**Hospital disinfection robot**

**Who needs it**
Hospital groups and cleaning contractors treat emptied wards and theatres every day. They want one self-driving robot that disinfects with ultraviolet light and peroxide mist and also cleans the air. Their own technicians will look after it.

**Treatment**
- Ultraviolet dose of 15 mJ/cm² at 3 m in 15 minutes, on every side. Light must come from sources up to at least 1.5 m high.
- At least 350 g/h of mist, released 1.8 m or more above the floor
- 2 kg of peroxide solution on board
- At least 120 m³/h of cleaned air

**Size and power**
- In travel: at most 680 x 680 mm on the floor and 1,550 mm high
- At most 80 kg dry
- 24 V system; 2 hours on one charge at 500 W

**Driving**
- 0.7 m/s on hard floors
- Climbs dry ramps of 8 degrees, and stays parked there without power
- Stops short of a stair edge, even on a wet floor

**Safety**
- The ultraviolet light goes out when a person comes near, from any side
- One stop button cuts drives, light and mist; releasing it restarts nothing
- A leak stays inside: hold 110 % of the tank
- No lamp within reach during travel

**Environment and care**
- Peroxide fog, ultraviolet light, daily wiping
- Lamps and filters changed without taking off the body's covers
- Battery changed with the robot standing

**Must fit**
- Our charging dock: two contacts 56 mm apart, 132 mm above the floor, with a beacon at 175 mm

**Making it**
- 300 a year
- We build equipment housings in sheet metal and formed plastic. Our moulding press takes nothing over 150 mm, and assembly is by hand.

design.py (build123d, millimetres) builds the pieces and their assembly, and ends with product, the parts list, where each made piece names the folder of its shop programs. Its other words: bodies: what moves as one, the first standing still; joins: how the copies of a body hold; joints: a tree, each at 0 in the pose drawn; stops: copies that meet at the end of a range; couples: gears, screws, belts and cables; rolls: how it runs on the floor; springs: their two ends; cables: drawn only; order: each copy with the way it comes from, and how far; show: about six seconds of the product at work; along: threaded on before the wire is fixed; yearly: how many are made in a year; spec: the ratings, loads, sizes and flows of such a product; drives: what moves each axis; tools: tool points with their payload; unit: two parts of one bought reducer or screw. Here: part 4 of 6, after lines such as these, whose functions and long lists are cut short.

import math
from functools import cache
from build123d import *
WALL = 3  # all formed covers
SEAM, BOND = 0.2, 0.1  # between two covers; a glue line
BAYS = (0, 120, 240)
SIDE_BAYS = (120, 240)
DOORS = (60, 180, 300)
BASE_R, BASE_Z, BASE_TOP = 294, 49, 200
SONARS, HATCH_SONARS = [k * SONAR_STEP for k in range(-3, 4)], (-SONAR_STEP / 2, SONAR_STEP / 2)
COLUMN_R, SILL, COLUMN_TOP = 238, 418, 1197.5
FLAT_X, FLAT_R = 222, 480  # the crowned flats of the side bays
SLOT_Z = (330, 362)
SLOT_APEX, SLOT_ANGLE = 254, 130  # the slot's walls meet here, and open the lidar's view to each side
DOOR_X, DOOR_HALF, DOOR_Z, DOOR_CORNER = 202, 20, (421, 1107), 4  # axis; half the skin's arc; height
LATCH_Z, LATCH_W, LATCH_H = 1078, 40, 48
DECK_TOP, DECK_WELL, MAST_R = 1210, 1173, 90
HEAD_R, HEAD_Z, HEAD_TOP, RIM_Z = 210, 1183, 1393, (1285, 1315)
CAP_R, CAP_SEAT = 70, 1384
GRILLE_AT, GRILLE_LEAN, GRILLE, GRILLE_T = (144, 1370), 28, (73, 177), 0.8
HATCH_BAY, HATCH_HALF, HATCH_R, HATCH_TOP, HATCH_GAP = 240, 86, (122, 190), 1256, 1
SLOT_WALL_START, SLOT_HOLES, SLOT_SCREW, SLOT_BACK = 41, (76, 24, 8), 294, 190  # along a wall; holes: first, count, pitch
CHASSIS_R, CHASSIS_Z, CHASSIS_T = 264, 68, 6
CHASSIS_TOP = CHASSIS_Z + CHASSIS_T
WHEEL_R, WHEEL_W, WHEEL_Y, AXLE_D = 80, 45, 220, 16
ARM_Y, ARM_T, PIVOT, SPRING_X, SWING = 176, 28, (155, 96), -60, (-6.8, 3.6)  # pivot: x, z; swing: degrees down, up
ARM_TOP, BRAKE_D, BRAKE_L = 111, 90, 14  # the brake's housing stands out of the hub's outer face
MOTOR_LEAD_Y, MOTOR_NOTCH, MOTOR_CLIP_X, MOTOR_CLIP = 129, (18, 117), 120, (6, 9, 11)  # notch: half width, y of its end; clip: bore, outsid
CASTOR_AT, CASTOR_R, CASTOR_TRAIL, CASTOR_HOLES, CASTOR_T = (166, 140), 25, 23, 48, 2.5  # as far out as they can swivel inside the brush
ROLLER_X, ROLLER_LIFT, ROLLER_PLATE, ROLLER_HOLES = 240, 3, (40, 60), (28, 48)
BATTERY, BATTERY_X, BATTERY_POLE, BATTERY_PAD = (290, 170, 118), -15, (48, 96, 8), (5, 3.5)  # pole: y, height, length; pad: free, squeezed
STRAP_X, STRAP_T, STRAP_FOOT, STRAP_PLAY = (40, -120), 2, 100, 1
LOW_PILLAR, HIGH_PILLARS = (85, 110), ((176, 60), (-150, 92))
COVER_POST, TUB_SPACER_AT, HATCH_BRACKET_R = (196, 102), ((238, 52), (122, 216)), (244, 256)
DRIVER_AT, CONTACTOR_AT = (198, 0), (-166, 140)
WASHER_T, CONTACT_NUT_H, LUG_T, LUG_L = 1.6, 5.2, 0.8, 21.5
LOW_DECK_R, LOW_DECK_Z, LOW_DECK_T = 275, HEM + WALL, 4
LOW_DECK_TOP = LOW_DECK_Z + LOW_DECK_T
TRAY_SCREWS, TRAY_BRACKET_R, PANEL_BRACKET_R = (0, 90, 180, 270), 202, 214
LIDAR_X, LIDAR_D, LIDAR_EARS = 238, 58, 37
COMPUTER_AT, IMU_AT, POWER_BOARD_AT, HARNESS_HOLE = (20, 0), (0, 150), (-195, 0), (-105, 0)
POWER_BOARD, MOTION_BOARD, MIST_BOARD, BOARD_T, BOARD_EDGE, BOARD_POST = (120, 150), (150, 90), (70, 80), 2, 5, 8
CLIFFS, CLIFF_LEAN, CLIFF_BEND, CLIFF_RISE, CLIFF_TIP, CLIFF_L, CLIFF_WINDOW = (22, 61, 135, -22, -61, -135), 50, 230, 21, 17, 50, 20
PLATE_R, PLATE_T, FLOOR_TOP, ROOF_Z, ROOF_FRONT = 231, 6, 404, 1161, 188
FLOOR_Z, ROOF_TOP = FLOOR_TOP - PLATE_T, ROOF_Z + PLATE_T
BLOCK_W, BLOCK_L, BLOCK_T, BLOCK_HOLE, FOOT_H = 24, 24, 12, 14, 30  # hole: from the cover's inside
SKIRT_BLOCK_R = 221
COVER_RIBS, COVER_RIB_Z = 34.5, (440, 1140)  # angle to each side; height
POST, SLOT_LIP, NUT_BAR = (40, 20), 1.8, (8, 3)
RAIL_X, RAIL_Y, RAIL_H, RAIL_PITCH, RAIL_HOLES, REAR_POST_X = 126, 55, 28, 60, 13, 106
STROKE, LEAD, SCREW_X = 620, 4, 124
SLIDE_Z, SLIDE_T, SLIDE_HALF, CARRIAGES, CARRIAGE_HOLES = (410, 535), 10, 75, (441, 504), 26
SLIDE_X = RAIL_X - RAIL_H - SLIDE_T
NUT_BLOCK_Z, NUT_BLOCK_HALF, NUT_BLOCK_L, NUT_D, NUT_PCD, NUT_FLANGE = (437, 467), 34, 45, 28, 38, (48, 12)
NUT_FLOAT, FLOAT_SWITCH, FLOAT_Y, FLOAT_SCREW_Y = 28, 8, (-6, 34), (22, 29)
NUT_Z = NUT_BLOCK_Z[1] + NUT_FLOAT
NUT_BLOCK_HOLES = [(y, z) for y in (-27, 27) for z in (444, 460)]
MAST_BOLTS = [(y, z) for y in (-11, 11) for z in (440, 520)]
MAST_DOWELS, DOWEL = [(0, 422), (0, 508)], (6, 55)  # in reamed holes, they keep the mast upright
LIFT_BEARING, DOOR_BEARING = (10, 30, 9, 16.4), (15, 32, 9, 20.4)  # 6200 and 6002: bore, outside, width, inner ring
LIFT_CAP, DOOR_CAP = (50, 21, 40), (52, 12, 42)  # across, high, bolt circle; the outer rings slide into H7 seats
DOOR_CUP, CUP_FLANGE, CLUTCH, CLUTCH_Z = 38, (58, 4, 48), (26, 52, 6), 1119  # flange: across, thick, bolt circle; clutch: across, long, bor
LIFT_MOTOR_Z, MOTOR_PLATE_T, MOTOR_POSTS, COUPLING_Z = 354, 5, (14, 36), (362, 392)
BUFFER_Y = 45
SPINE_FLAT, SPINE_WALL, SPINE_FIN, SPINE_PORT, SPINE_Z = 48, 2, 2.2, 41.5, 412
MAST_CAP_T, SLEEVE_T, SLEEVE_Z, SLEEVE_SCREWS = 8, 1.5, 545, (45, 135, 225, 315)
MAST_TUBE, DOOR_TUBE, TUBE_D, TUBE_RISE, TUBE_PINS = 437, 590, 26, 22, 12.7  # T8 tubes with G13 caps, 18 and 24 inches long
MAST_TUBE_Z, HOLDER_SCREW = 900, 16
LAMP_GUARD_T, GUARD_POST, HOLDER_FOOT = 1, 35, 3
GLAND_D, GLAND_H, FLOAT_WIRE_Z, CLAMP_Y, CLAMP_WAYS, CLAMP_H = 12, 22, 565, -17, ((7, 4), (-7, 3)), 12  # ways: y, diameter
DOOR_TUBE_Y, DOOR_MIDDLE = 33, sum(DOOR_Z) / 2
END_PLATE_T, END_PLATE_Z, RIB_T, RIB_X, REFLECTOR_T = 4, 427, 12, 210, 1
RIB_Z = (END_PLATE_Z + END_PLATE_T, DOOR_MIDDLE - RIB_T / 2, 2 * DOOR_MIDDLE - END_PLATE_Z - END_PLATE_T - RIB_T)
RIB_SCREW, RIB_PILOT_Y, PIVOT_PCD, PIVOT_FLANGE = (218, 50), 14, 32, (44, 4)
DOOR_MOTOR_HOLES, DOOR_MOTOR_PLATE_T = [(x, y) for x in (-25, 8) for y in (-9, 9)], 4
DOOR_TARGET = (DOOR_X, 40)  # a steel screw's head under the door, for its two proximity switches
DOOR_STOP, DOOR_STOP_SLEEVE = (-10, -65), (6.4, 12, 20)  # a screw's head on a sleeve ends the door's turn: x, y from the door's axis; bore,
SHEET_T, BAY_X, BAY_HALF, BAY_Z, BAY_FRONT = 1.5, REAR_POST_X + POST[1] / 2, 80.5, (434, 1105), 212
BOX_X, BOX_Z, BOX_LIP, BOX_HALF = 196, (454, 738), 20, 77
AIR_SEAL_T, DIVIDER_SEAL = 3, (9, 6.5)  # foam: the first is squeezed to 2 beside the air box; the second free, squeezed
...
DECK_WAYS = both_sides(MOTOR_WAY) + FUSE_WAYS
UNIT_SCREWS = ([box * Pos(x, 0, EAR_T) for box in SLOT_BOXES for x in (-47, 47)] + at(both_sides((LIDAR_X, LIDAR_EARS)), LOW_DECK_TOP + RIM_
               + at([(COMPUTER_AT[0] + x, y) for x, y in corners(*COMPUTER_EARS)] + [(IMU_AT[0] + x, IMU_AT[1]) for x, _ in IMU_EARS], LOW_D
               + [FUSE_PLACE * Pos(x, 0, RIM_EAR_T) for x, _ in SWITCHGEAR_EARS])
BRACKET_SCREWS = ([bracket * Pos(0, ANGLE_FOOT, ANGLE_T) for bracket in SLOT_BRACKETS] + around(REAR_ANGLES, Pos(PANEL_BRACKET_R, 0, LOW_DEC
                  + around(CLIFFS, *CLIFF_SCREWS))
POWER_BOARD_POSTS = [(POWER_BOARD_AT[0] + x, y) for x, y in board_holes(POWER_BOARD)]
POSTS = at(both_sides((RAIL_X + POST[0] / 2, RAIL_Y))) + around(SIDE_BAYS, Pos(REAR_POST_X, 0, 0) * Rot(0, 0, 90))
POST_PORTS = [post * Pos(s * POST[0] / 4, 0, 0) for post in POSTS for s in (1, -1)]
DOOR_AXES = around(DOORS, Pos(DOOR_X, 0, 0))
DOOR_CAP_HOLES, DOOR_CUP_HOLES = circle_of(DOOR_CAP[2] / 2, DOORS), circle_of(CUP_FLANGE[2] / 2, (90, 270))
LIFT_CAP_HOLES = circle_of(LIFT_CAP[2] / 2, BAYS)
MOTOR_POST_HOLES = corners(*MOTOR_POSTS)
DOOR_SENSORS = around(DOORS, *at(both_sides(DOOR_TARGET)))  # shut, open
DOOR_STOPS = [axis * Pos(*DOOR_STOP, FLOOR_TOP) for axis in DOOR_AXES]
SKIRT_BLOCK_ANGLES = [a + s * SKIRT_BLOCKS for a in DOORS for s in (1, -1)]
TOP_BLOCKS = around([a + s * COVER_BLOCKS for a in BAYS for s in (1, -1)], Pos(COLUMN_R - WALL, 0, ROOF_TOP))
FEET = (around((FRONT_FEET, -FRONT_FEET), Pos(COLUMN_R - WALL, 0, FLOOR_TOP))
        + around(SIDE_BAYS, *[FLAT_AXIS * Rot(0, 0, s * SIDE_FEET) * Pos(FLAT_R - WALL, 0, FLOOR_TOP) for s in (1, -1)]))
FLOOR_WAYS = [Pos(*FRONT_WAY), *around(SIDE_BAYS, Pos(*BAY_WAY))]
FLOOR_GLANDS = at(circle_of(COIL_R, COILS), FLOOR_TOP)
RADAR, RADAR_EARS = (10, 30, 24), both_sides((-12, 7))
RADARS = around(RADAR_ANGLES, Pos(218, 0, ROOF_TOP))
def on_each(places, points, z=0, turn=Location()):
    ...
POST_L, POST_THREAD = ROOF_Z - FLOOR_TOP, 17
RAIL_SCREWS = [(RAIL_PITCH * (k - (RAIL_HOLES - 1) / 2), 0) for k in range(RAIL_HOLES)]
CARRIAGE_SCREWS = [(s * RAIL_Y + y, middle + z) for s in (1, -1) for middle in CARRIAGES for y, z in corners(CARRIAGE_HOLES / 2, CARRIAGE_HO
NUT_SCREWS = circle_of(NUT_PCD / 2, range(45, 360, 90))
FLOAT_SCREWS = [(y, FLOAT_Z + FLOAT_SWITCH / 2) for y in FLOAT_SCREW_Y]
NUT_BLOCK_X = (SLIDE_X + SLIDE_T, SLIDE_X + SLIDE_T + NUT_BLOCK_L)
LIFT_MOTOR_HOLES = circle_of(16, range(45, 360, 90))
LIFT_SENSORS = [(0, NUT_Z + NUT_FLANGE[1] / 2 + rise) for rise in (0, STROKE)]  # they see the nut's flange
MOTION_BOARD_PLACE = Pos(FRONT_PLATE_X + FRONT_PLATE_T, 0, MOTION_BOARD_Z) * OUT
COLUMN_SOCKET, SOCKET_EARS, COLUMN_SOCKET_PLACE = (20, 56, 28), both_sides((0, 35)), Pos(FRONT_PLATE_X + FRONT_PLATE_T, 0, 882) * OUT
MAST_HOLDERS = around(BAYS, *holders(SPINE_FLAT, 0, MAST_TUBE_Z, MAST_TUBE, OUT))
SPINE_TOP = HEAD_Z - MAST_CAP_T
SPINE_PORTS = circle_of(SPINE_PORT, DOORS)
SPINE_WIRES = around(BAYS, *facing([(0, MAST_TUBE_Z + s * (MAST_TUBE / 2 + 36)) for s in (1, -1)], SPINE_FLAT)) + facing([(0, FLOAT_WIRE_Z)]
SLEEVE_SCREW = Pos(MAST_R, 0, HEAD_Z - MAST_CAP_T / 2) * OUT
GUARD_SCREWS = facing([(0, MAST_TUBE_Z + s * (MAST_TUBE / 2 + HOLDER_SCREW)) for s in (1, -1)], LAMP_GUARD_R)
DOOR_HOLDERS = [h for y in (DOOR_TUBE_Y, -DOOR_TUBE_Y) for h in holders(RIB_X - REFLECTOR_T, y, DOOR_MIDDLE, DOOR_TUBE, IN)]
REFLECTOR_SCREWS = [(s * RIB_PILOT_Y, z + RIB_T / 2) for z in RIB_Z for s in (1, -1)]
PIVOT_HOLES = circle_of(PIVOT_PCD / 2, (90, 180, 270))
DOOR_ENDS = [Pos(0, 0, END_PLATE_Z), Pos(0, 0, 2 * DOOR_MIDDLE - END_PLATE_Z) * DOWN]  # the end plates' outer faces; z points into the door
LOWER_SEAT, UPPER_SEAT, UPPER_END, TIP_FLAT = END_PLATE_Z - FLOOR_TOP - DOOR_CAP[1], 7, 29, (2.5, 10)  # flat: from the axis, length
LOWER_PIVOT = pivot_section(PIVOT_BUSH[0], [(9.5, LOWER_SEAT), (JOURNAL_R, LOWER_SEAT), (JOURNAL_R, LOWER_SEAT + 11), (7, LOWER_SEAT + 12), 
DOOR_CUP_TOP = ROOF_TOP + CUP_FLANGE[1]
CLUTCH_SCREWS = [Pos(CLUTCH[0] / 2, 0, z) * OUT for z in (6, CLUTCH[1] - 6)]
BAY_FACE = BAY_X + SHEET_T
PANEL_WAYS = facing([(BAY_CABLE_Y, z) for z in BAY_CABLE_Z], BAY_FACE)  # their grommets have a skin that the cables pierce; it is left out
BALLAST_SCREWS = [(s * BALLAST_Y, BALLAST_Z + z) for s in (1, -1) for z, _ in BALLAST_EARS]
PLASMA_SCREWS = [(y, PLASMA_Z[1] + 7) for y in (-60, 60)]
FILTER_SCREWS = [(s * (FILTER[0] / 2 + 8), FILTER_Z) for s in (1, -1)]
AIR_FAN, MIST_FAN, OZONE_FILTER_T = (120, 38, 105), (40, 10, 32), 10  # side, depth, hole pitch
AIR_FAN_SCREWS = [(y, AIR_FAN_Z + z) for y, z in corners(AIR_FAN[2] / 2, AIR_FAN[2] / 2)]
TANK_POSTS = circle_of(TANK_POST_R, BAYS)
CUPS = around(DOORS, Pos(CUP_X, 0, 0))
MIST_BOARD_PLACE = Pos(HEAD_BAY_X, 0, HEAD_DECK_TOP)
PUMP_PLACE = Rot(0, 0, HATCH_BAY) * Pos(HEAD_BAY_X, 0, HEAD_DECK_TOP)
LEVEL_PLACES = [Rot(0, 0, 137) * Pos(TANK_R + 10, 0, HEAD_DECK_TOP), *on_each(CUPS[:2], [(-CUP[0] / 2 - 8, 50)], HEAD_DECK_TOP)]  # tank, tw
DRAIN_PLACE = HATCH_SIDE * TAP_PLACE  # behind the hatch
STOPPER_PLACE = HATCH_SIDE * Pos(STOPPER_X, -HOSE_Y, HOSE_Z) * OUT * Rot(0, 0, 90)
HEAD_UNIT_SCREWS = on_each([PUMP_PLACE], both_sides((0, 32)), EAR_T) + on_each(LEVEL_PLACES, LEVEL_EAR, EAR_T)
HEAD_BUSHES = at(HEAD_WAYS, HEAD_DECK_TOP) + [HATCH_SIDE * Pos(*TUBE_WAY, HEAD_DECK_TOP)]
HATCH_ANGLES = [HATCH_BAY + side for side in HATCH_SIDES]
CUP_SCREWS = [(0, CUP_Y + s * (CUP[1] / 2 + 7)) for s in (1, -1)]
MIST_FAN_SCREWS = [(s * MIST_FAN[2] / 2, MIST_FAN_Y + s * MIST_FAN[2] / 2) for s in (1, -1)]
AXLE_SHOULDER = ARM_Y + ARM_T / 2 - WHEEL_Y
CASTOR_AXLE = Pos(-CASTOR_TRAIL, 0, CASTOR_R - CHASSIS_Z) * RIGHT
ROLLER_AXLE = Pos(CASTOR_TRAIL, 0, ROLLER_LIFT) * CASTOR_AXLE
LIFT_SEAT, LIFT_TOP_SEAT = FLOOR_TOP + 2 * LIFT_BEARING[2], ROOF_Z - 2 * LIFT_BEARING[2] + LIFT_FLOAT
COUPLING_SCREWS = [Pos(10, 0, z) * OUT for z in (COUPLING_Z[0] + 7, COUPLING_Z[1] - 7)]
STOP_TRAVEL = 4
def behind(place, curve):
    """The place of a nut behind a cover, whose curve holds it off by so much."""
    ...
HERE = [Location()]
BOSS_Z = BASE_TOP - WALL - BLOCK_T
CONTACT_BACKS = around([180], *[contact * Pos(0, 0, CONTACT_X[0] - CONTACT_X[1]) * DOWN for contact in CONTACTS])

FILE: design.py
CASTOR_PLACES = at(CASTORS, CHASSIS_Z)
WHEELS = around((0, 180), Pos(0, WHEEL_Y, WHEEL_R) * LEFT)
ROLLER_PLACES = at(ROLLERS, CHASSIS_Z)
RAILS = facing([(s * RAIL_Y, FLOOR_TOP + POST_L / 2) for s in (1, -1)], RAIL_X, IN)
SCREW_AXIS = Pos(SCREW_X, 0, 0)
LIFT_CAPS = [SCREW_AXIS * Pos(0, 0, FLOOR_TOP), SCREW_AXIS * Pos(0, 0, ROOF_Z) * DOWN]
NUT_PLACE, LIFT_MOTOR_PLACE = SCREW_AXIS * Pos(0, 0, NUT_Z), SCREW_AXIS * Pos(0, 0, LIFT_MOTOR_Z)
BUFFERS = both_sides((SLIDE_X + SLIDE_T / 2, BUFFER_Y))
AIR_FANS = around(SIDE_BAYS, Pos(BOX_X - SHEET_T, 0, AIR_FAN_Z) * IN)
DOOR_CAPS = [Pos(0, 0, FLOOR_TOP + DOOR_CAP[1]) * axis * DOWN for axis in DOOR_AXES]  # their seats open upward
DOOR_CLUTCHES = [Pos(0, 0, CLUTCH_Z) * axis for axis in DOOR_AXES]
DOOR_MOTORS = [Pos(0, 0, DOOR_CUP_TOP + DOOR_MOTOR_PLATE_T) * axis * DOWN for axis in DOOR_AXES]
PIVOTS = [end * Pos(DOOR_X, 0, 0) * DOWN for end in DOOR_ENDS]
CUP_LIDS = [Pos(0, 0, CUP_TOP) * cup for cup in CUPS]
MIST_FANS = on_each(CUP_LIDS, [(0, MIST_FAN_Y)], CUP_LID_T)

PLACES = {
    # chassis and running gear
    "Chassis plate": HERE,
    "Castor plate": CASTOR_PLACES,
    "Castor fork": CASTOR_PLACES,
    "Castor wheel": CASTOR_PLACES,
    "Castor screw": at(CASTOR_SCREWS, CHASSIS_Z - CASTOR_T, DOWN),

    "Anti-tip fork": ROLLER_PLACES,
    "Anti-tip wheel": on_each(ROLLER_PLACES, [(CASTOR_TRAIL, 0)], ROLLER_LIFT),
    "Anti-tip screw": at(ROLLER_SCREWS, CHASSIS_Z - CASTOR_T, DOWN),
    "Pivot fork": FORKS,
    "Fork screw": FORK_SCREWS,
    "Swing arm": at(both_sides((0, ARM_Y)), 0, RIGHT),
    "Arm bush": [Pos(PIVOT[0], s * ARM_Y, PIVOT[1]) * face * Pos(0, 0, ARM_T / 2) for s in (1, -1) for face in (LEFT, RIGHT)],
    "Pivot bolt": [fork * FORK_PIN for fork in FORKS],
    "Hub motor stator": WHEELS,
    "Hub motor rotor": WHEELS,
    "Tyre": WHEELS,
    "Axle nut": [wheel * Pos(0, 0, AXLE_SHOULDER - ARM_T) * DOWN for wheel in WHEELS],
    "Axle set screw": at(both_sides((0, ARM_Y)), WHEEL_R + 7 + 16),
    "Arm buffer": at(SPRING_RODS, CHASSIS_TOP),
    "Spring": at(SPRING_RODS, ARM_TOP),
    "Spring rod": at(SPRING_RODS),
    "Spring rod screw": at(SPRING_RODS, CHASSIS_Z, DOWN),
    "Motor lead clip": [Pos(MOTOR_CLIP_X, 0, CHASSIS_TOP) * side * Pos(0, MOTOR_LEAD_Y, 0) for side in SIDES],
    "Motor clip screw": at(MOTOR_CLIP_SCREWS, CHASSIS_TOP + 3),
    "Battery": [Pos(BATTERY_X, 0, CHASSIS_TOP)],
    "Battery strap": [Pos(x, 0, 0) for x in STRAP_X],
    "Strap screw": at(STRAP_SCREWS, CHASSIS_TOP + STRAP_T),
    "Battery stop": BATTERY_STOPS,
    "Battery pad": BATTERY_STOPS,
    "Battery stop screw": BATTERY_STOP_SCREWS[:2],
    "Battery thumb screw": BATTERY_STOP_SCREWS[2:],
    "Hatch bracket": around(HATCH_BRACKET_ANGLES),
    "Hatch bracket screw": at(HATCH_BRACKET_SCREWS, CHASSIS_TOP + ANGLE_T),
    "Wheel driver": [Pos(*DRIVER_AT, CHASSIS_TOP)],
    "Contactor": [Pos(*CONTACTOR_AT, CHASSIS_TOP)],
    "Switchgear screw": at(DRIVER_SCREWS + SWITCHGEAR_SCREWS, CHASSIS_TOP + EAR_T),
    "Base pillar": at(corners(*LOW_PILLAR), CHASSIS_TOP),
    "Base pillar foot screw": at(corners(*LOW_PILLAR), CHASSIS_Z, DOWN),
    "Cover post": at(corners(*COVER_POST), BOSS_Z, DOWN),
    "Cover post screw": at(corners(*COVER_POST), CHASSIS_Z, DOWN),
    # covers of the base
    "Base tub": HERE,
    "Tub spacer": at(TUB_SPACERS, BASE_Z + WALL),
    "Tub screw": at(TUB_SPACERS, BASE_Z, DOWN),
    "Bumper": SIDES,
    "Brush": HERE,
    "Sensor band": HERE,
    "Sonar": around(SONARS) + around([180 + angle for angle in HATCH_SONARS], Pos(-WALL, 0, 0)),
    "Battery hatch": SIDES[1:],
    "Hatch band": [SIDES[1] * Pos(BOND, 0, 0)],
    "Battery hatch screw": around(HATCH_BRACKET_ANGLES, BATTERY_HATCH_SCREW_PLACE),
    "Dock sensor": [SIDES[1] * Pos(BOND, 0, 0)],
    "Contact block": SIDES[1:],
    "Charge contact": around([180], *CONTACTS),
    "Contact washer": CONTACT_BACKS,
    "Contact nut": [place * Pos(0, 0, WASHER_T) for place in CONTACT_BACKS],
    "Contact lug": [place * Pos(0, 0, LUG_SEAT) for place in CONTACT_BACKS],
    "Lug spring washer": [place * Pos(0, 0, LUG_SEAT + LUG_T) for place in CONTACT_BACKS],
    "Lug nut": [place * Pos(0, 0, LUG_SEAT + LUG_T + WASHER_T) for place in CONTACT_BACKS],
    "Base cover": HERE,
    "Cover boss": at(corners(*COVER_POST), BOSS_Z),
    # lower deck
    "Lower deck": HERE,
    "Deck bush": at(DECK_WAYS, LOW_DECK_TOP),
    "Column pillar": at(both_sides(*HIGH_PILLARS), LOW_DECK_TOP),
    "Column pillar foot screw": at(both_sides(*HIGH_PILLARS), LOW_DECK_Z, DOWN),
    "Tray bracket": around(TRAY_SCREWS),
    "Tray bracket screw": at(circle_of(TRAY_BRACKET_R, TRAY_SCREWS), LOW_DECK_TOP),
    "Skirt tray": HERE,
    "Tray screw": around(TRAY_SCREWS, TRAY_SCREW),
    "Base pillar head screw": at(corners(*LOW_PILLAR), LOW_DECK_TOP),
    "Computer": [Pos(*COMPUTER_AT, LOW_DECK_TOP)],
    "Inertial unit": [Pos(*IMU_AT, LOW_DECK_TOP)],
    "Lidar": [Pos(LIDAR_X, 0, LOW_DECK_TOP)],
    "Speaker": SLOT_BOXES[:1],
    "Air probe": SLOT_BOXES[1:],
    "Slot bracket": SLOT_BRACKETS,
    "Panel bracket": around(REAR_ANGLES),
    "Cliff bracket": around(CLIFFS),
    "Cliff sensor": around(CLIFFS, CLIFF_PLACE),
    "Cliff sensor nut": around(CLIFFS, CLIFF_PLACE * Pos(0, 0, -ANGLE_T) * DOWN),
    "Main fuse": [FUSE_PLACE],
    "Unit screw": UNIT_SCREWS,
    "Bracket screw": BRACKET_SCREWS,
    "Power board post": at(POWER_BOARD_POSTS, LOW_DECK_TOP),
    "Power board": [Pos(*POWER_BOARD_AT, LOW_DECK_TOP + BOARD_POST)],
    "Power board screw": at(POWER_BOARD_POSTS, LOW_DECK_TOP + BOARD_POST + BOARD_T),
    "Slot floor": HERE,
    "Slot wall": [Pos(SLOT_APEX, 0, 0) * Rot(0, 0, s * SLOT_ANGLE) * Pos(0, s * WALL / 2, 0) * RIGHT for s in (1, -1)],
    "Slot roof": HERE,
    "Slot screw": [on_wall(s, SLOT_SCREW, 0, sum(SLOT_Z) / 2) * RIGHT for s in (1, -1)],
    # column frame and lift
    "Column floor": HERE,
    "Floor bush": [Pos(0, 0, FLOOR_TOP) * way for way in FLOOR_WAYS],
    "Floor gland": FLOOR_GLANDS,
    "Coil guide": HERE,
    "Coil guide screw": [Pos(0, 0, FLOOR_Z) * DOWN],
    "Post": [Pos(0, 0, FLOOR_TOP) * post for post in POSTS],
    "Post foot screw": [Pos(0, 0, FLOOR_Z) * port * DOWN for port in POST_PORTS],
    "Nut bar": [rail * Pos(0, 0, -SLOT_LIP) for rail in RAILS],
    "Rail": RAILS,
    "Carriage": facing([(s * RAIL_Y, z) for s in (1, -1) for z in CARRIAGES], RAIL_X, IN),
    "Rail screw": on_each(RAILS, RAIL_SCREWS, 9.7),
    "Lower lift bearing inner ring": [SCREW_AXIS * Pos(0, 0, FLOOR_TOP + k * LIFT_BEARING[2]) for k in (0, 1)],
    "Lower lift bearing outer ring": [SCREW_AXIS * Pos(0, 0, FLOOR_TOP + k * LIFT_BEARING[2]) for k in (0, 1)],
    "Lift bearing cap": LIFT_CAPS,
    "Lift cap screw": on_each(LIFT_CAPS, LIFT_CAP_HOLES, LIFT_CAP[1]),
    "Lift buffer": at(BUFFERS, FLOOR_TOP, DOWN) + at(BUFFERS, ROOF_Z),
    "Slide plate": HERE,
    "Nut block": HERE,
    "Nut block screw": facing(NUT_BLOCK_HOLES, NUT_BLOCK_X[1]),
    "Carriage screw": facing(CARRIAGE_SCREWS, SLIDE_X, IN),
    "Float switch": HERE,
    "Float switch screw": facing(FLOAT_SCREWS, SLIDE_X + SLIDE_T + FLOAT_SWITCH),
    "Lead screw": [SCREW_AXIS],
    "Lead nut": [NUT_PLACE],
    "Lead nut screw": on_each([NUT_PLACE], NUT_SCREWS, NUT_FLANGE[1]),
    "Bearing nut": [SCREW_AXIS * Pos(0, 0, FLOOR_TOP) * DOWN],
    "Coupling": [SCREW_AXIS],
    "Coupling screw": [SCREW_AXIS * place * Pos(0, 0, -1) for place in COUPLING_SCREWS],
    "Lift motor": [LIFT_MOTOR_PLACE],
    "Lift motor shaft": [LIFT_MOTOR_PLACE],
    "Lift motor plate": [LIFT_MOTOR_PLACE],
    "Lift motor screw": on_each([LIFT_MOTOR_PLACE], LIFT_MOTOR_HOLES, MOTOR_PLATE_T),
    "Motor spacer": on_each([LIFT_MOTOR_PLACE], MOTOR_POST_HOLES, MOTOR_PLATE_T),
    "Motor plate screw": on_each([LIFT_MOTOR_PLACE], MOTOR_POST_HOLES, 0, DOWN),
    "Column pillar head screw": at(both_sides(*HIGH_PILLARS), FLOOR_TOP),
    "Slot nut": facing(FRONT_PLATE_SCREWS, FRONT_PLATE_X - SLOT_LIP) + around(SIDE_BAYS, *facing(BAY_SCREWS, BAY_X - SLOT_LIP)),
    "Front plate": HERE,
    "Front plate screw": facing(FRONT_PLATE_SCREWS, FRONT_PLATE_X + FRONT_PLATE_T),
    "Lift sensor": facing(LIFT_SENSORS, FRONT_PLATE_X + FRONT_PLATE_T, IN),
    "Lift sensor nut": facing(LIFT_SENSORS, FRONT_PLATE_X + FRONT_PLATE_T),
    "Motion board post": on_each([MOTION_BOARD_PLACE], board_holes(MOTION_BOARD)),
    "Motion board": [MOTION_BOARD_PLACE * Pos(0, 0, BOARD_POST)],
    "Motion board screw": on_each([MOTION_BOARD_PLACE], board_holes(MOTION_BOARD), BOARD_POST + BOARD_T),
    "Column socket": [COLUMN_SOCKET_PLACE],
    "Column socket screw": on_each([COLUMN_SOCKET_PLACE], SOCKET_EARS, EAR_T),
    "Column roof": HERE,
    "Upper lift bearing inner ring": [SCREW_AXIS * Pos(0, 0, LIFT_TOP_SEAT)],
    "Upper lift bearing outer ring": [SCREW_AXIS * Pos(0, 0, LIFT_TOP_SEAT)],
    "Post head screw": [Pos(0, 0, ROOF_TOP) * port for port in POST_PORTS],
    "Presence sensor": RADARS,
    "Presence sensor screw": on_each(RADARS, RADAR_EARS, EAR_T),
    # mast
    "Mast spine": HERE,
    "Spine bush": SPINE_WIRES,
    "Mast lamp holder": MAST_HOLDERS,
    "Guard post": on_each(MAST_HOLDERS, [(HOLDER_SCREW, 0)], HOLDER_FOOT),
    "Mast tube": around(BAYS, Pos(SPINE_FLAT + TUBE_RISE, 0, MAST_TUBE_Z) * OUT),
    "Mast cap": HERE,
    "Mast cap screw": at(SPINE_PORTS, HEAD_Z),
    "Lead clamp": [Pos(0, CLAMP_Y, SPINE_TOP - CLAMP_H)],
    "Lead clamp screw": [Pos(0, CLAMP_Y, SPINE_TOP - CLAMP_H) * DOWN],
    "Mast sleeve": HERE,
    "Sleeve screw": around(SLEEVE_SCREWS, SLEEVE_SCREW),
    "Lamp guard": around(BAYS),
    "Guard screw": around(BAYS, *GUARD_SCREWS),
    "Mast spacer": HERE,
    "Mast nut plate": HERE,
    "Mast dowel": facing(MAST_DOWELS, SLIDE_X + SLIDE_T - 2, IN),
    "Mast bolt": facing(MAST_BOLTS, SLIDE_X + SLIDE_T),
    # air bays
    "Bay panel": around(SIDE_BAYS),
    "Panel bush": around(SIDE_BAYS, *PANEL_WAYS),
    "Bay screw": around(SIDE_BAYS, *facing(BAY_SCREWS, BAY_FACE)),
    "Ballast": around(SIDE_BAYS, *facing([(s * BALLAST_Y, BALLAST_Z) for s in (1, -1)], BAY_FACE)),
    "Ballast screw": around(SIDE_BAYS, *facing(BALLAST_SCREWS, BAY_FACE + EAR_T)),
    "Plasma cassette": around(SIDE_BAYS),
    "Plasma screw": around(SIDE_BAYS, *facing(PLASMA_SCREWS, BAY_FACE + 3)),
    "Air box": around(SIDE_BAYS),
    "Air fan frame": AIR_FANS,
    "Air fan rotor": AIR_FANS,
    "Ozone filter": around(SIDE_BAYS, Pos(BOX_X, 0, AIR_FAN_Z) * OUT),
    "Air fan screw": around(SIDE_BAYS, *facing(AIR_FAN_SCREWS, BOX_X + OZONE_FILTER_T)),
    "Air fan nut": around(SIDE_BAYS, *facing(AIR_FAN_SCREWS, BOX_X - SHEET_T - AIR_FAN[1], IN)),
    "Air box screw": around(SIDE_BAYS, *facing(BOX_SCREWS, BAY_FACE + SHEET_T)),
    "Filter": around(SIDE_BAYS),
    "Filter nut": around(SIDE_BAYS, *facing(FILTER_SCREWS, BOX_X - SHEET_T, IN)),
    "Filter screw": around(SIDE_BAYS, *facing(FILTER_SCREWS, BOX_X + 3)),
    "Air divider": around(SIDE_BAYS),
    "Divider seal": around(SIDE_BAYS),
    "Air seal": around(SIDE_BAYS, *at([(0, FLANGE_Y), (0, AIR_SEAL_T - FLANGE_Y)], 0, RIGHT)),
    "Hinge foot": around(SIDE_BAYS),
    "Hinge foot screw": on_each(around(SIDE_BAYS), HINGE_SCREWS, FLOOR_Z, DOWN),
    "Service door": around(SIDE_BAYS),
    "Hinge lug": around(SIDE_BAYS),
    "Stay eye": around(SIDE_BAYS, Pos(FLAT_X - WALL, 0, STAY_EYE_Z)),
    "Hinge pin": around(SIDE_BAYS, *[Pos(HINGE[0], 0, HINGE[1]) * side * Pos(0, 0, HINGE_HALF - 20) for side in (LEFT, RIGHT)]),
    "Latch body": around(SIDE_BAYS),
    "Latch slider": around(SIDE_BAYS),
    # lamp doors
    "Lower door bearing inner ring": DOOR_CAPS,
    "Lower door bearing outer ring": DOOR_CAPS,
    "Door bearing cap": DOOR_CAPS,
    "Door cap screw": on_each(DOOR_CAPS, DOOR_CAP_HOLES, 0, DOWN),
    "Door stop sleeve": DOOR_STOPS,
    "Door stop screw": [stop * Pos(0, 0, DOOR_STOP_SLEEVE[2]) for stop in DOOR_STOPS],
    "Door sensor": [Pos(0, 0, FLOOR_TOP) * place for place in DOOR_SENSORS],
    "Door sensor nut": [Pos(0, 0, FLOOR_Z) * place * DOWN for place in DOOR_SENSORS],
    "Door skin": around(DOORS),
    "Door rib": around(DOORS, *[Pos(0, 0, z) for z in RIB_Z]),
    "Door spine": around(DOORS),
    "Reflector": around(DOORS),
    "Reflector screw": around(DOORS, *facing(REFLECTOR_SCREWS, RIB_X - REFLECTOR_T, IN)),
    "Door lamp holder": around(DOORS, *DOOR_HOLDERS),
    "Door holder screw": around(DOORS, *on_each(DOOR_HOLDERS, [(HOLDER_SCREW, 0)], HOLDER_FOOT)),
    "Door holder nut": around(DOORS, *on_each(DOOR_HOLDERS, [(HOLDER_SCREW, 0)], -REFLECTOR_T, DOWN)),
    "Door tube": around(DOORS, *facing([(s * DOOR_TUBE_Y, DOOR_MIDDLE) for s in (1, -1)], RIB_X - REFLECTOR_T - TUBE_RISE, IN)),
    "Door end plate": around(DOORS, *DOOR_ENDS),
    "End plate screw": around(DOORS, *on_each(DOOR_ENDS, both_sides(RIB_SCREW), 0, DOWN)),
    "Door target": around(DOORS, *at([DOOR_TARGET], END_PLATE_Z, DOWN)),
    "Door target nut": around(DOORS, *at([DOOR_TARGET], END_PLATE_Z + END_PLATE_T)),
    "Lower pivot": around(DOORS, PIVOTS[0]),
    "Pivot bush": around(DOORS, PIVOTS[0] * Pos(0, 0, LOWER_PIVOT[0][1]) * DOWN),
    "Upper pivot": around(DOORS, PIVOTS[1]),
    "Pivot screw": around(DOORS, *on_each(PIVOTS, PIVOT_HOLES, PIVOT_FLANGE[1])),
    "Door motor": DOOR_MOTORS,
    "Door motor shaft": DOOR_MOTORS,
    "Door motor plate": [Pos(0, 0, DOOR_CUP_TOP) * axis for axis in DOOR_AXES],
    "Door motor screw": on_each(DOOR_AXES, DOOR_MOTOR_HOLES, DOOR_CUP_TOP, DOWN),
    "Door clutch": DOOR_CLUTCHES,
    "Door bearing cup": DOOR_AXES,
    "Upper door bearing inner ring": around(DOORS, PIVOTS[1] * Pos(0, 0, UPPER_SEAT)),
    "Upper door bearing outer ring": around(DOORS, PIVOTS[1] * Pos(0, 0, UPPER_SEAT)),
    "Door cup screw": on_each(DOOR_AXES, DOOR_CUP_HOLES, DOOR_CUP_TOP + DOOR_MOTOR_PLATE_T),
    "Door set screw": [clutch * screw * Pos(0, 0, TIP_FLAT[0] + 10 - CLUTCH[0] / 2) for clutch in DOOR_CLUTCHES for screw in CLUTCH_SCREWS],
    # covers of the column
    "Skirt": HERE,
    "Rear panel": SIDES[1:],
    "Rear panel screw": REAR_SCREWS,
    "Skirt block": around(SKIRT_BLOCK_ANGLES),
    "Skirt screw": at(circle_of(SKIRT_BLOCK_R, SKIRT_BLOCK_ANGLES), FLOOR_TOP + BLOCK_T),
    "Stop button body": [STOP_PLACE],
    "Stop button head": [STOP_PLACE],
    "Stop button nut": [behind(STOP_PLACE, 0.3)],
    "Charging socket": [SOCKET_PLACE],
    "Socket nut": [behind(SOCKET_PLACE, 1.6)],
    "Key switch": [KEY_PLACE],
    "Key switch nut": [behind(KEY_PLACE, 0.1)],
    "Cover peg": on_each(FEET, [(-BLOCK_HOLE, 0)]),
    "Front cover": HERE,
    "Side cover": around(SIDE_BAYS),
    "Cover rib": around([bay + s * COVER_RIBS for bay in SIDE_BAYS for s in (1, -1)], Pos(COLUMN_R - WALL, 0, 0) * RIGHT),
    "Cover foot": FEET,
    "Cover block": TOP_BLOCKS,
    "Cover screw": on_each(TOP_BLOCKS, [(-BLOCK_HOLE, 0)], BLOCK_T),
    "Camera cradle": HERE,
    "Camera": HERE,

    "Camera screw": facing(CAMERA_SCREWS, CRADLE_X - 3, IN),
    "Power button": [BUTTON_PLACE],
    "Power button nut": [behind(BUTTON_PLACE, 0.15)],
    "Mast wiper": HERE,
    "Deck spacer": at(DECK_SCREWS, ROOF_TOP),
    "Top deck": HERE,
    "Touchscreen": [SCREEN_PLACE],
    "Deck screw": at(DECK_SCREWS, DECK_WELL),
    # head
    "Head bowl": HERE,
    "Drain pocket": around([HATCH_BAY]),
    "Hatch block": around(HATCH_ANGLES),
    "Head hatch": around([HATCH_BAY]),
    "Hatch screw": around(HATCH_ANGLES, HATCH_SCREW_PLACE * Pos(0, 0, 0.05)),
    "Head gland": [Pos(0, 0, HEAD_Z + WALL)],
    "Post seal": at(HEAD_POSTS, HEAD_Z + WALL),
    "Head post": at(HEAD_POSTS, HEAD_DECK_Z - HEAD_POST_L),
    "Head deck": HERE,
    "Head bush": HEAD_BUSHES,
    "Head deck screw": at(HEAD_POSTS, HEAD_DECK_TOP),
    "Tank post": at(TANK_POSTS, HEAD_DECK_TOP),
    "Tank post screw": at(TANK_POSTS, HEAD_DECK_Z, DOWN),
    "Mist cup": [Pos(0, 0, HEAD_DECK_TOP) * cup for cup in CUPS],
    "Mist head": on_each(CUPS, MIST_HEADS, HEAD_DECK_TOP + CUP_WALL),
    "Hose clip": on_each(CUPS, CUP_SPIGOTS, HEAD_DECK_TOP - CUP_SPIGOT_L + 3),
    "Cup spacer": on_each(CUPS, CUP_SCREWS, HEAD_DECK_TOP),
    "Cup lid": CUP_LIDS,
    "Cup gasket": CUP_LIDS,
    "Cup screw": on_each(CUP_LIDS, CUP_SCREWS, CUP_LID_T),
    "Chimney": CUP_LIDS,
    "Mist fan frame": MIST_FANS,
    "Mist fan rotor": MIST_FANS,
    "Mist fan screw": on_each(CUP_LIDS, MIST_FAN_SCREWS, CUP_LID_T + MIST_FAN[1]),
    "Pump": [PUMP_PLACE],
    "Level sensor": LEVEL_PLACES,
    "Drain tap": [DRAIN_PLACE],
    "Tap seal": [DRAIN_PLACE * Pos(0, 0, TAP_GROOVE[1] - TAP_SEAL[1] / 2)],
    "Tap nut": [DRAIN_PLACE * Pos(0, 0, -POCKET_WALL - 0.05) * DOWN],  # on the high spots of the formed wall
    "Hose stopper": [STOPPER_PLACE],
    "Head unit screw": HEAD_UNIT_SCREWS,
    "Mist board post": on_each([MIST_BOARD_PLACE], board_holes(MIST_BOARD)),
    "Mist board": [MIST_BOARD_PLACE * Pos(0, 0, BOARD_POST)],
    "Hood post": on_each([MIST_BOARD_PLACE], board_holes(MIST_BOARD), BOARD_POST + BOARD_T),
    "Board hood": [MIST_BOARD_PLACE * Pos(0, 0, BOARD_POST + BOARD_T + HOOD_POST)],
    "Mist board screw": on_each([MIST_BOARD_PLACE], board_holes(MIST_BOARD), BOARD_POST + BOARD_T + HOOD_POST + HOOD[2]),
    "Tank": HERE,
    "Tank outlet": [Pos(*TANK_PORT, HEAD_DECK_TOP) * DOWN],
    "Tank grommet": [Pos(0, 0, TANK_TOP)],
    "Tank clamp": HERE,
    "Tank pad": around(BAYS, Pos(TANK_PAD_R, 0, TANK_CLAMP_Z)),
    "Tank clamp screw": at(TANK_POSTS, CAP_SEAT - WALL),
    "Head rim": HERE,
    "Head lid": HERE,
    "Grille": around(BAYS, GRILLE_PLACE * Pos(0, 0, -GRILLE_T)),
    "Nozzle": around(DOORS, NOZZLE_PLACE),
    "Chimney seal": around(DOORS, NOZZLE_PLACE * Pos(0, 0, -WALL) * DOWN),
    "Filler neck": HERE,
    "Lid screw": at(LID_SCREWS, CAP_SEAT),
    "Filler cap": HERE,
    "Cap seal": [Pos(0, 0, CAP_SEAL_Z)],
}


# ---------------------------------------------------------------- words for the product
ABS, ASA, STEEL, FREE_STEEL, STAINLESS = "ABS", "ASA", "mild steel S235", "free-cutting steel 11SMnPb30", "stainless steel 303"
ALLOY, SHEET_ALLOY, EXTRUSION = "aluminium 6061-T6", "aluminium 5052-H32", "aluminium 6063-T6"
WHITE, PALE, GREY, DARK, BLACK, BLUE = "#f1f1f3 plastic", "#cfd0d3 plastic", "#8e8f92 plastic", "#3f3f41 plastic", "black plastic", "#2fa8d8 plastic"
BLACK_COAT, ZINC, ANODISED, RUBBER, BOARD, TUBE_GLASS = "black paint", "zinc steel", "anodised aluminium", "black rubber", "green plastic", "#cfd9ff plastic"
FOAM = "dark grey foam"
CASTOR = "swivel castor, top plate 60 x 60, 50 x 20 rubber, 40 kg"
ROLLER = "fixed castor, top plate 40 x 60, 50 x 20 polyurethane, 80 kg"
HUB_MOTOR = "brushless hub motor 24 V 200 W, 160 x 45 tyre, 4.7 N m, 12 N m peak, with encoder and spring-applied brake of 6 N m"
RAIL = "profile rail and two carriages, size 15, 753 long"
LEAD_SCREW = "lead screw Tr16 x 4 with flanged bronze nut, ends machined"
LIFT_MOTOR = "planetary gear motor 42 mm, 24 V, 480 rpm, 0.8 N m, with encoder"
DOOR_MOTOR = "self-locking worm gear motor 24 V, 10 rpm, 1 N m, with 6 mm D shaft"
AIR_FAN_NAME, MIST_FAN_NAME = "high-pressure fan with brushless motor, 120 x 38, 24 V 24 W, 320 m3/h free, 240 Pa", "fan with potted brushless motor, IP68, 40 x 10, 24 V 1 W, 11 m3/h"
STOP = "emergency stop switch for a 22.3 hole, mushroom head 40, latching, two NC contacts"
LATCH = "flush slide latch 40 x 48, sprung"
HOLDER, PROXIMITY = "lamp holder G13, push-in spring clip", "inductive proximity switch M8 x 1, 4 mm on all metals, 24 V, NPN"
BRASS_NUT = {"bought": "ISO4032 M6", "material": "brass", "finish": "nickel"}


def made(folder, material, finish, **more):
    return {"folder": folder, "material": material, "finish": finish, **more}


def rustless(name):
    """Screws and nuts are stainless against the peroxide. All metal threads, the lead screw's bearing nut too, get medium threadlocker."""
    return {"bought": name, "material": "stainless steel 304", "finish": "stainless steel"}


def unit_of(name, finish, grams, **more):
    return {"bought": name, "finish": finish, "grams": grams, **more}


def xyz(place):
    return [round(v, 3) for v in place.position]


def axis_of(place, way=(0, 0, 1)):
    return [round(v, 5) for v in (place * Pos(way)).position - place.position]


def thread(d, z0, z1, pitch=None, male=False, place=Location()):
    return {"male": male, "d": d, "pitch": pitch or PITCH[d], "from": xyz(place * Pos(0, 0, z0)), "to": xyz(place * Pos(0, 0, z1))}


def threads_at(places, d, depth):
    return [thread(d, 0, -depth, place=place) for place in places]


def standoff_threads(d, length, stud=0):
    return [thread(d, length, length - min(3 * d, length - 2)), thread(d, 0, -stud, male=True) if stud else thread(d, 0, 3 * d)]


def copies(*names, lot=(0, 1)):
    """The copies of these pieces; lot (k, n) takes the k-th of n equal lots of each."""
    k, n = lot
    return [f"{name}-{i + 1}" for name in names for i in range(k * len(PLACES[name]) // n, (k + 1) * len(PLACES[name]) // n)]


def joined(parts, hosts, how):
    """Joins the copies of a piece, in equal lots, to the copies of their host."""
    parts, hosts = [copies(v) if isinstance(v, str) else v for v in (parts, hosts)]
    count = max(len(parts), len(hosts))
    return [[parts[i * len(parts) // count], hosts[i * len(hosts) // count], how] for i in range(count)]


def put(names, way=(0, 0, 1), travel=60, lot=(0, 1)):
    """One step, for a piece's copies, for the parts of a unit, or for a group."""
    names = [names] if isinstance(names, str) else names
    return [{"put": [c for name in names for c in (copies(name, lot=lot) if name in PLACES else [name])], "from": list(way), "travel": travel}]


def fitted(name, travel=40, lot=(0, 1), way=(0, 0, 1)):
    """Steps for copies that each come in along their own axis."""
    steps = {}
    for copy in copies(name, lot=lot):
        place = PLACES[name][int(copy.rsplit("-", 1)[1]) - 1]
        steps.setdefault(tuple(axis_of(place, way)), []).append(copy)
    return [{"put": names, "from": list(axis), "travel": travel} for axis, names in steps.items()]


def aside(name, *steps):
    return [{"group": name, "steps": [step for some in steps for step in some]}]


def radial(angle):
    return [round(v, 5) for v in (*polar(1, angle), 0)]


# ---------------------------------------------------------------- what moves
UP, BELOW, AHEAD, ASTERN = (0, 0, 1), (0, 0, -1), (1, 0, 0), (-1, 0, 0)
HANDS = ("left", "right")
DOOR_NAMES = ("left lamp door", "rear lamp door", "right lamp door")
DOOR_PIECES = ("Door skin", "Door rib", "Door spine", "Reflector", "Reflector screw", "Door lamp holder", "Door holder screw", "Door holder nut", "Door tube", "Door end plate", "End plate screw",
               "Door target", "Door target nut", "Lower pivot", "Pivot bush", "Upper pivot", "Pivot screw", "Door motor shaft", "Door clutch", "Door set screw",
               "Lower door bearing inner ring", "Upper door bearing inner ring")
NAMES = list(PLACES)
MAST_PIECES = NAMES[NAMES.index("Mast spine"):NAMES.index("Mast bolt") + 1]
HEAD_PIECES = [name for name in NAMES[NAMES.index("Head bowl"):NAMES.index("Filler cap")] if name != "Mist fan rotor"]

BODIES = {
    "base": ["Chassis plate-1"],
    "head": copies("Carriage", "Slide plate", "Nut block", "Nut block screw", "Carriage screw", "Float switch", "Float switch screw", "Lead nut screw", *MAST_PIECES, *HEAD_PIECES),
    "lead nut": copies("Lead nut"),
    "lead screw": copies("Lead screw", "Bearing nut", "Coupling", "Coupling screw", "Lift motor shaft", "Lower lift bearing inner ring", "Upper lift bearing inner ring"),
    "filler cap": copies("Filler cap", "Cap seal"),
    "stop button": copies("Stop button head"),
}
JOINTS = [
    {"name": "lift", "type": "slide", "on": "base", "moves": "head", "at": [RAIL_X, 0, sum(CARRIAGES) / 2], "axis": UP, "range": [0, STROKE]},
    {"name": "lead screw", "type": "hinge", "on": "base", "moves": "lead screw", "at": [SCREW_X, 0, LIFT_SEAT], "axis": UP},
    {"name": "lead nut", "type": "slide", "on": "head", "moves": "lead nut", "at": xyz(NUT_PLACE), "axis": BELOW, "range": [0, NUT_FLOAT], "holds_by": ["Lead nut-1", "Lead screw-1"]},
    {"name": "filler cap", "type": "slide", "on": "head", "moves": "filler cap", "at": [0, 0, CAP_SEAT], "axis": UP, "range": [0, 40], "loose": True},
    {"name": "stop button", "type": "slide", "on": "base", "moves": "stop button", "at": xyz(STOP_PLACE), "axis": axis_of(STOP_PLACE, BELOW), "range": [0, STOP_TRAVEL],
     "holds_by": ["Stop button head-1", "Stop button body-1"]},
]
STOPS = [{"joint": "lift", "at": 0, "between": ["Slide plate-1", "Lift buffer-1"]}, {"joint": "lift", "at": STROKE, "between": ["Slide plate-1", "Lift buffer-3"]},
         {"joint": "lead nut", "at": 0, "between": ["Lead nut-1", "Lead nut screw-1"]}, {"joint": "lead nut", "at": NUT_FLOAT, "between": ["Lead nut-1", "Nut block-1"]}]
# 0.8 N m on Tr16 x 4 at 35 % gives 440 N, and 480 rpm gives 32 mm/s.
DRIVES = [{"joint": "lift", "by": ["Lift motor-1", "Lift motor shaft-1"], "rated": 400, "peak": 600, "speed": 32, "brake": True}]
SPRINGS = []

for k, (hand, side) in enumerate(zip(HANDS, (1, -1))):
    lot, n, bay = (k, 2), k + 1, Rot(0, 0, SIDE_BAYS[k])
    arm, wheel, door, latch, fan = [f"{hand} {word}" for word in ("arm", "wheel", "service door", "latch", "air fan")]
    BODIES[arm] = copies("Swing arm", "Arm bush", "Hub motor stator", "Axle nut", "Axle set screw", lot=lot)
    BODIES[wheel] = copies("Hub motor rotor", "Tyre", lot=lot)
    BODIES[door] = copies("Service door", "Hinge lug", "Stay eye", "Latch body", lot=lot)
    BODIES[latch] = copies("Latch slider", lot=lot)
    BODIES[fan] = copies("Air fan rotor", lot=lot)
    JOINTS += [
        {"name": arm, "type": "hinge", "on": "base", "moves": arm, "at": [PIVOT[0], side * ARM_Y, PIVOT[1]], "axis": [0, 1, 0], "range": list(SWING), "holds_by": "load"},
        {"name": wheel, "type": "hinge", "on": arm, "moves": wheel, "at": xyz(WHEELS[k]), "axis": [0, 1, 0]},
        {"name": door, "type": "hinge", "on": "base", "moves": door, "at": xyz(bay * Pos(HINGE[0], 0, HINGE[1])), "axis": axis_of(bay, (0, 1, 0)), "range": [0, 90],
         "after": {latch: LATCH_TRAVEL}, "holds_by": "hand"},
        {"name": latch, "type": "slide", "on": door, "moves": latch, "at": xyz(bay * Pos(FLAT_X - 6, 0, LATCH_Z)), "axis": BELOW, "range": [0, LATCH_TRAVEL],
         "holds_by": [f"Latch slider-{n}", f"Latch body-{n}"]},
        {"name": fan, "type": "hinge", "on": "base", "moves": fan, "at": xyz(AIR_FANS[k]), "axis": axis_of(AIR_FANS[k])},
    ]
    STOPS += [{"joint": arm, "at": SWING[0], "between": [f"Swing arm-{n}", f"Arm buffer-{n}"]}, {"joint": arm, "at": SWING[1], "between": [f"Swing arm-{n}", f"Spring rod-{n}"]},
              {"joint": door, "at": 90, "between": [f"Service door-{n}", "Skirt-1"]}]
    SPRINGS += [{"copy": f"Spring-{n}", "from": [arm, [*SPRING_RODS[k], ARM_TOP]], "to": ["base", [*SPRING_RODS[k], ROD_TOP]]}]
    # Without power each wheel's brake holds 6 N m; a 10 degree ramp asks 4.9.
    DRIVES += [{"joint": wheel, "by": [f"Hub motor stator-{n}", f"Hub motor rotor-{n}"], "rated": 4.7, "peak": 12, "speed": 570, "brake": True},
               {"joint": fan, "by": [f"Air fan frame-{n}", f"Air fan rotor-{n}"], "rated": 0.03, "peak": 0.05, "speed": 28800, "brake": False}]

for k, place in enumerate(CASTOR_PLACES):
    fork, wheel = f"castor {k + 1}", f"castor wheel {k + 1}"
    BODIES[fork], BODIES[wheel] = [f"Castor fork-{k + 1}"], [f"Castor wheel-{k + 1}"]
    JOINTS += [{"name": fork, "type": "hinge", "on": "base", "moves": fork, "at": xyz(place * Pos(0, 0, -8)), "axis": UP},
               {"name": wheel, "type": "hinge", "on": fork, "moves": wheel, "at": xyz(place * CASTOR_AXLE), "axis": [0, 1, 0]}]

for k, wheel in enumerate(("front anti-tip wheel", "rear anti-tip wheel")):
    BODIES[wheel] = [f"Anti-tip wheel-{k + 1}"]
    JOINTS += [{"name": wheel, "type": "hinge", "on": "base", "moves": wheel, "at": xyz(ROLLER_PLACES[k] * ROLLER_AXLE), "axis": [0, 1, 0]}]

for k, door in enumerate(DOOR_NAMES):
    n, fan = k + 1, f"mist fan {k + 1}"
    BODIES[door], BODIES[fan] = copies(*DOOR_PIECES, lot=(k, 3)), [f"Mist fan rotor-{n}"]
    JOINTS += [{"name": door, "type": "hinge", "on": "base", "moves": door, "at": xyz(DOOR_CAPS[k]), "axis": UP, "range": [0, 180]},
               {"name": fan, "type": "hinge", "on": "head", "moves": fan, "at": xyz(MIST_FANS[k]), "axis": UP}]
    STOPS += [{"joint": door, "at": end, "between": [f"Door end plate-{2 * k + 1}", f"Door stop screw-{n}"]} for end in (0, 180)]
    DRIVES += [{"joint": door, "by": [f"Door motor-{n}", f"Door motor shaft-{n}"], "rated": 1, "peak": 2, "speed": 60, "brake": True},
               {"joint": fan, "by": [f"Mist fan frame-{n}", f"Mist fan rotor-{n}"], "rated": 0.0006, "peak": 0.001, "speed": 30000, "brake": False}]

ON_BAND, ON_HATCH = copies("Sonar")[:len(SONARS)], copies("Sonar")[len(SONARS):]
JOINS = [
    *joined("Arm bush", "Swing arm", "press"), *joined("Arm buffer", "Chassis plate", "glue"), *joined("Battery pad", "Battery stop", "glue"),
    *joined("Cover boss", "Base cover", "glue"), *joined("Bumper", copies("Base tub", "Battery hatch"), "glue"), *joined("Brush", "Base tub", "glue"), *joined("Sensor band", "Base tub", "glue"),
    *joined(ON_BAND, "Sensor band", "glue"), *joined(ON_HATCH + copies("Hatch band", "Dock sensor", "Contact block"), "Battery hatch", "glue"),
    *joined("Slot wall", "Slot floor", "glue"), *joined("Slot wall", "Slot roof", "glue"), *joined("Skirt block", "Skirt", "glue"),
    *joined("Lower lift bearing inner ring", "Lead screw", "press"), *joined("Upper lift bearing inner ring", "Lead screw", "press"),
    *joined("Mast dowel", "Mast nut plate", "press"), *joined("Cover rib", "Side cover", "glue"),
    *joined("Lift buffer", copies("Column floor", "Column roof"), "glue"),
    *joined("Mast lamp holder", "Mast tube", "clamp"), *joined("Door lamp holder", "Door tube", "clamp"),
    *joined("Air divider", "Air box", "glue"), *joined("Divider seal", "Air divider", "glue"), *joined("Air seal", "Bay panel", "glue"), *joined("Filter nut", "Air box", "press"),
    *joined("Stay eye", "Service door", "glue"), *joined("Hinge lug", "Service door", "glue"), *joined("Latch body", "Service door", "glue"), *joined("Hinge pin", "Hinge foot", "glue"),
    *joined("Door rib", "Door skin", "glue"), *joined("Door rib", "Door spine", "glue"),
    *joined("Lower door bearing inner ring", "Lower pivot", "press"), *joined("Upper door bearing inner ring", "Upper pivot", "press"),
    *joined("Hose clip", "Mist cup", "clamp"), *joined("Tank grommet", "Tank", "press"), *joined("Tank pad", "Tank clamp", "glue"), *joined("Filler neck", "Head lid", "glue"),
    *joined("Cover foot", copies("Front cover", "Side cover"), "glue"), *joined("Cover block", copies("Front cover", "Side cover"), "glue"),
    *joined("Camera cradle", "Front cover", "glue"), *joined("Touchscreen", "Top deck", "glue"),
    *joined("Drain pocket", "Head bowl", "glue"), *joined("Hatch block", "Drain pocket", "glue"), *joined("Head rim", "Head bowl", "glue"), *joined("Chimney", "Cup lid", "weld"),
    *joined("Deck bush", "Lower deck", "press"), *joined("Floor bush", "Column floor", "press"), *joined("Spine bush", "Mast spine", "press"),
    *joined("Panel bush", "Bay panel", "press"), *joined("Pivot bush", "Lower pivot", "press"), *joined("Head bush", "Head deck", "press"),
    *joined("Chimney seal", "Head lid", "glue"), *joined("Tank outlet", "Tank", "weld"), *joined("Grille", "Head lid", "glue"), *joined("Nozzle", "Head lid", "glue"),
]


# ---------------------------------------------------------------- order of assembly
def suspension(k):
    lot, out = (k, 2), (0, 1 - 2 * k, 0)
    name = f"{HANDS[k]} drive"
    return [*aside(name, put("Swing arm", lot=lot), fitted("Arm bush", lot=lot), put(["Hub motor stator", "Hub motor rotor", "Tyre"], out, lot=lot), fitted("Axle nut", lot=lot),
                   fitted("Axle set screw", lot=lot), put("Pivot fork", BELOW, lot=lot), fitted("Pivot bolt", 70, lot)),
            *put("@" + name, UP, 200)]


def battery_stop(k):
    lot, out, name = (k, 2), (AHEAD, ASTERN)[k], f"battery stop {k + 1}"
    return [*aside(name, put("Battery stop", lot=lot), fitted("Battery pad", lot=lot, way=ASTERN)), *put("@" + name, out, 140)]


def air_bay(k):
    lot, out, inward, hand = (k, 2), radial(SIDE_BAYS[k]), radial(SIDE_BAYS[k] + 180), HANDS[k]
    return [*put("Bay panel", out, 140, lot), *put("Air seal", out, 140, lot), *fitted("Panel bush", lot=lot),
            *fitted("Bay screw", lot=lot), *put("Ballast", out, 140, lot), *fitted("Ballast screw", lot=lot),
            *put("Plasma cassette", out, 140, lot), *fitted("Plasma screw", lot=lot),
            *aside(f"{hand} air box", put("Air box", lot=lot), fitted("Filter nut", lot=lot), put(["Air fan frame", "Air fan rotor"], inward, 100, lot), fitted("Ozone filter", lot=lot),
                   fitted("Air fan screw", 70, lot), fitted("Air fan nut", lot=lot), put("Air divider", out, lot=lot), put("Divider seal", out, lot=lot)),
            *put(f"@{hand} air box", out, 140), *fitted("Air box screw", lot=lot), *put("Filter", out, 100, lot), *fitted("Filter screw", lot=lot),
            *aside(f"{hand} service door", put("Service door", lot=lot), put("Hinge lug", inward, lot=lot), put("Stay eye", inward, lot=lot), put(["Latch body", "Latch slider"], inward, lot=lot)),
            *put(f"@{hand} service door", out, 100),
            *[{"put": pin["put"], "path": [[21 * v for v in pin["from"]], [20 * v for v in inward], [70 * v for v in pin["from"]], [100 * v for v in out]]} for pin in fitted("Hinge pin", lot=lot)]]


def lamp_door(k):
    """Its bearings are pressed on at the bench, before the tubes go in. It is stood in its lower cap; cup and motor follow from above."""
    lot, inward = (k, 3), radial(DOORS[k] + 180)
    return [*aside(f"reflector {k + 1}", put("Reflector", lot=lot), fitted("Door lamp holder", lot=lot), fitted("Door holder screw", lot=lot), fitted("Door holder nut", lot=lot)),
            *aside(DOOR_NAMES[k], put("Door skin", lot=lot), put("Door rib", inward, lot=lot), put("Door spine", inward, lot=lot), put(f"@reflector {k + 1}", inward), fitted("Reflector screw", lot=lot),
                   put("Door end plate", inward, 80, lot), fitted("End plate screw", lot=lot), fitted("Door target", lot=lot), fitted("Door target nut", 8, lot),
                   fitted("Lower pivot", lot=lot), fitted("Pivot bush", lot=lot), fitted("Upper pivot", lot=lot), fitted("Pivot screw", lot=lot),
                   bearings("Lower door bearing", BELOW, lot), bearings("Upper door bearing", UP, lot), fitted("Door tube", lot=lot)),
            {"put": ["@" + DOOR_NAMES[k]], "path": [[0, 0, 17], [150 * v for v in radial(DOORS[k])]]}, *put("Door bearing cup", UP, 80, lot),
            *aside(f"door drive {k + 1}", put("Door motor plate", lot=lot), put(["Door motor", "Door motor shaft"], lot=lot), fitted("Door motor screw", lot=lot),
                   put("Door clutch", BELOW, lot=lot), fitted("Door set screw", lot=(2 * k + 1, 6))),
            *put(f"@door drive {k + 1}", UP, 80), *fitted("Door cup screw", lot=lot), *fitted("Door set screw", lot=(2 * k, 6))]


def column_cover_steps(k, cover, *fittings):
    """It is brought in over the sill and dropped onto its pegs."""
    lot, inward, name = (k, 3), radial(BAYS[k] + 180), f"cover {k + 1}"
    return [*aside(name, put(cover), put("Cover foot", inward, lot=lot), put("Cover block", inward, lot=lot), *fittings or [put("Cover rib", inward, lot=(k - 1, 2))]),
            {"put": ["@" + name], "path": [[0, 0, 16], [150 * v for v in radial(BAYS[k])]]}]


def rail_screws():
    """The carriages are pushed up the rails to free the lowest two screws."""
    low = [name for k, name in enumerate(copies("Rail screw")) if k % RAIL_HOLES < 2]
    return [*put([name for name in copies("Rail screw") if name not in low], ASTERN), {**put(low, ASTERN)[0], "aside": {name: [0, 0, 200] for name in copies("Carriage")}}]


def panel_fitting(names, nut, place):
    return put(names, axis_of(place)) + fitted(nut, 45)


def bearings(name, way=UP, lot=(0, 1)):
    return put([f"{name} inner ring", f"{name} outer ring"], way, lot=lot)
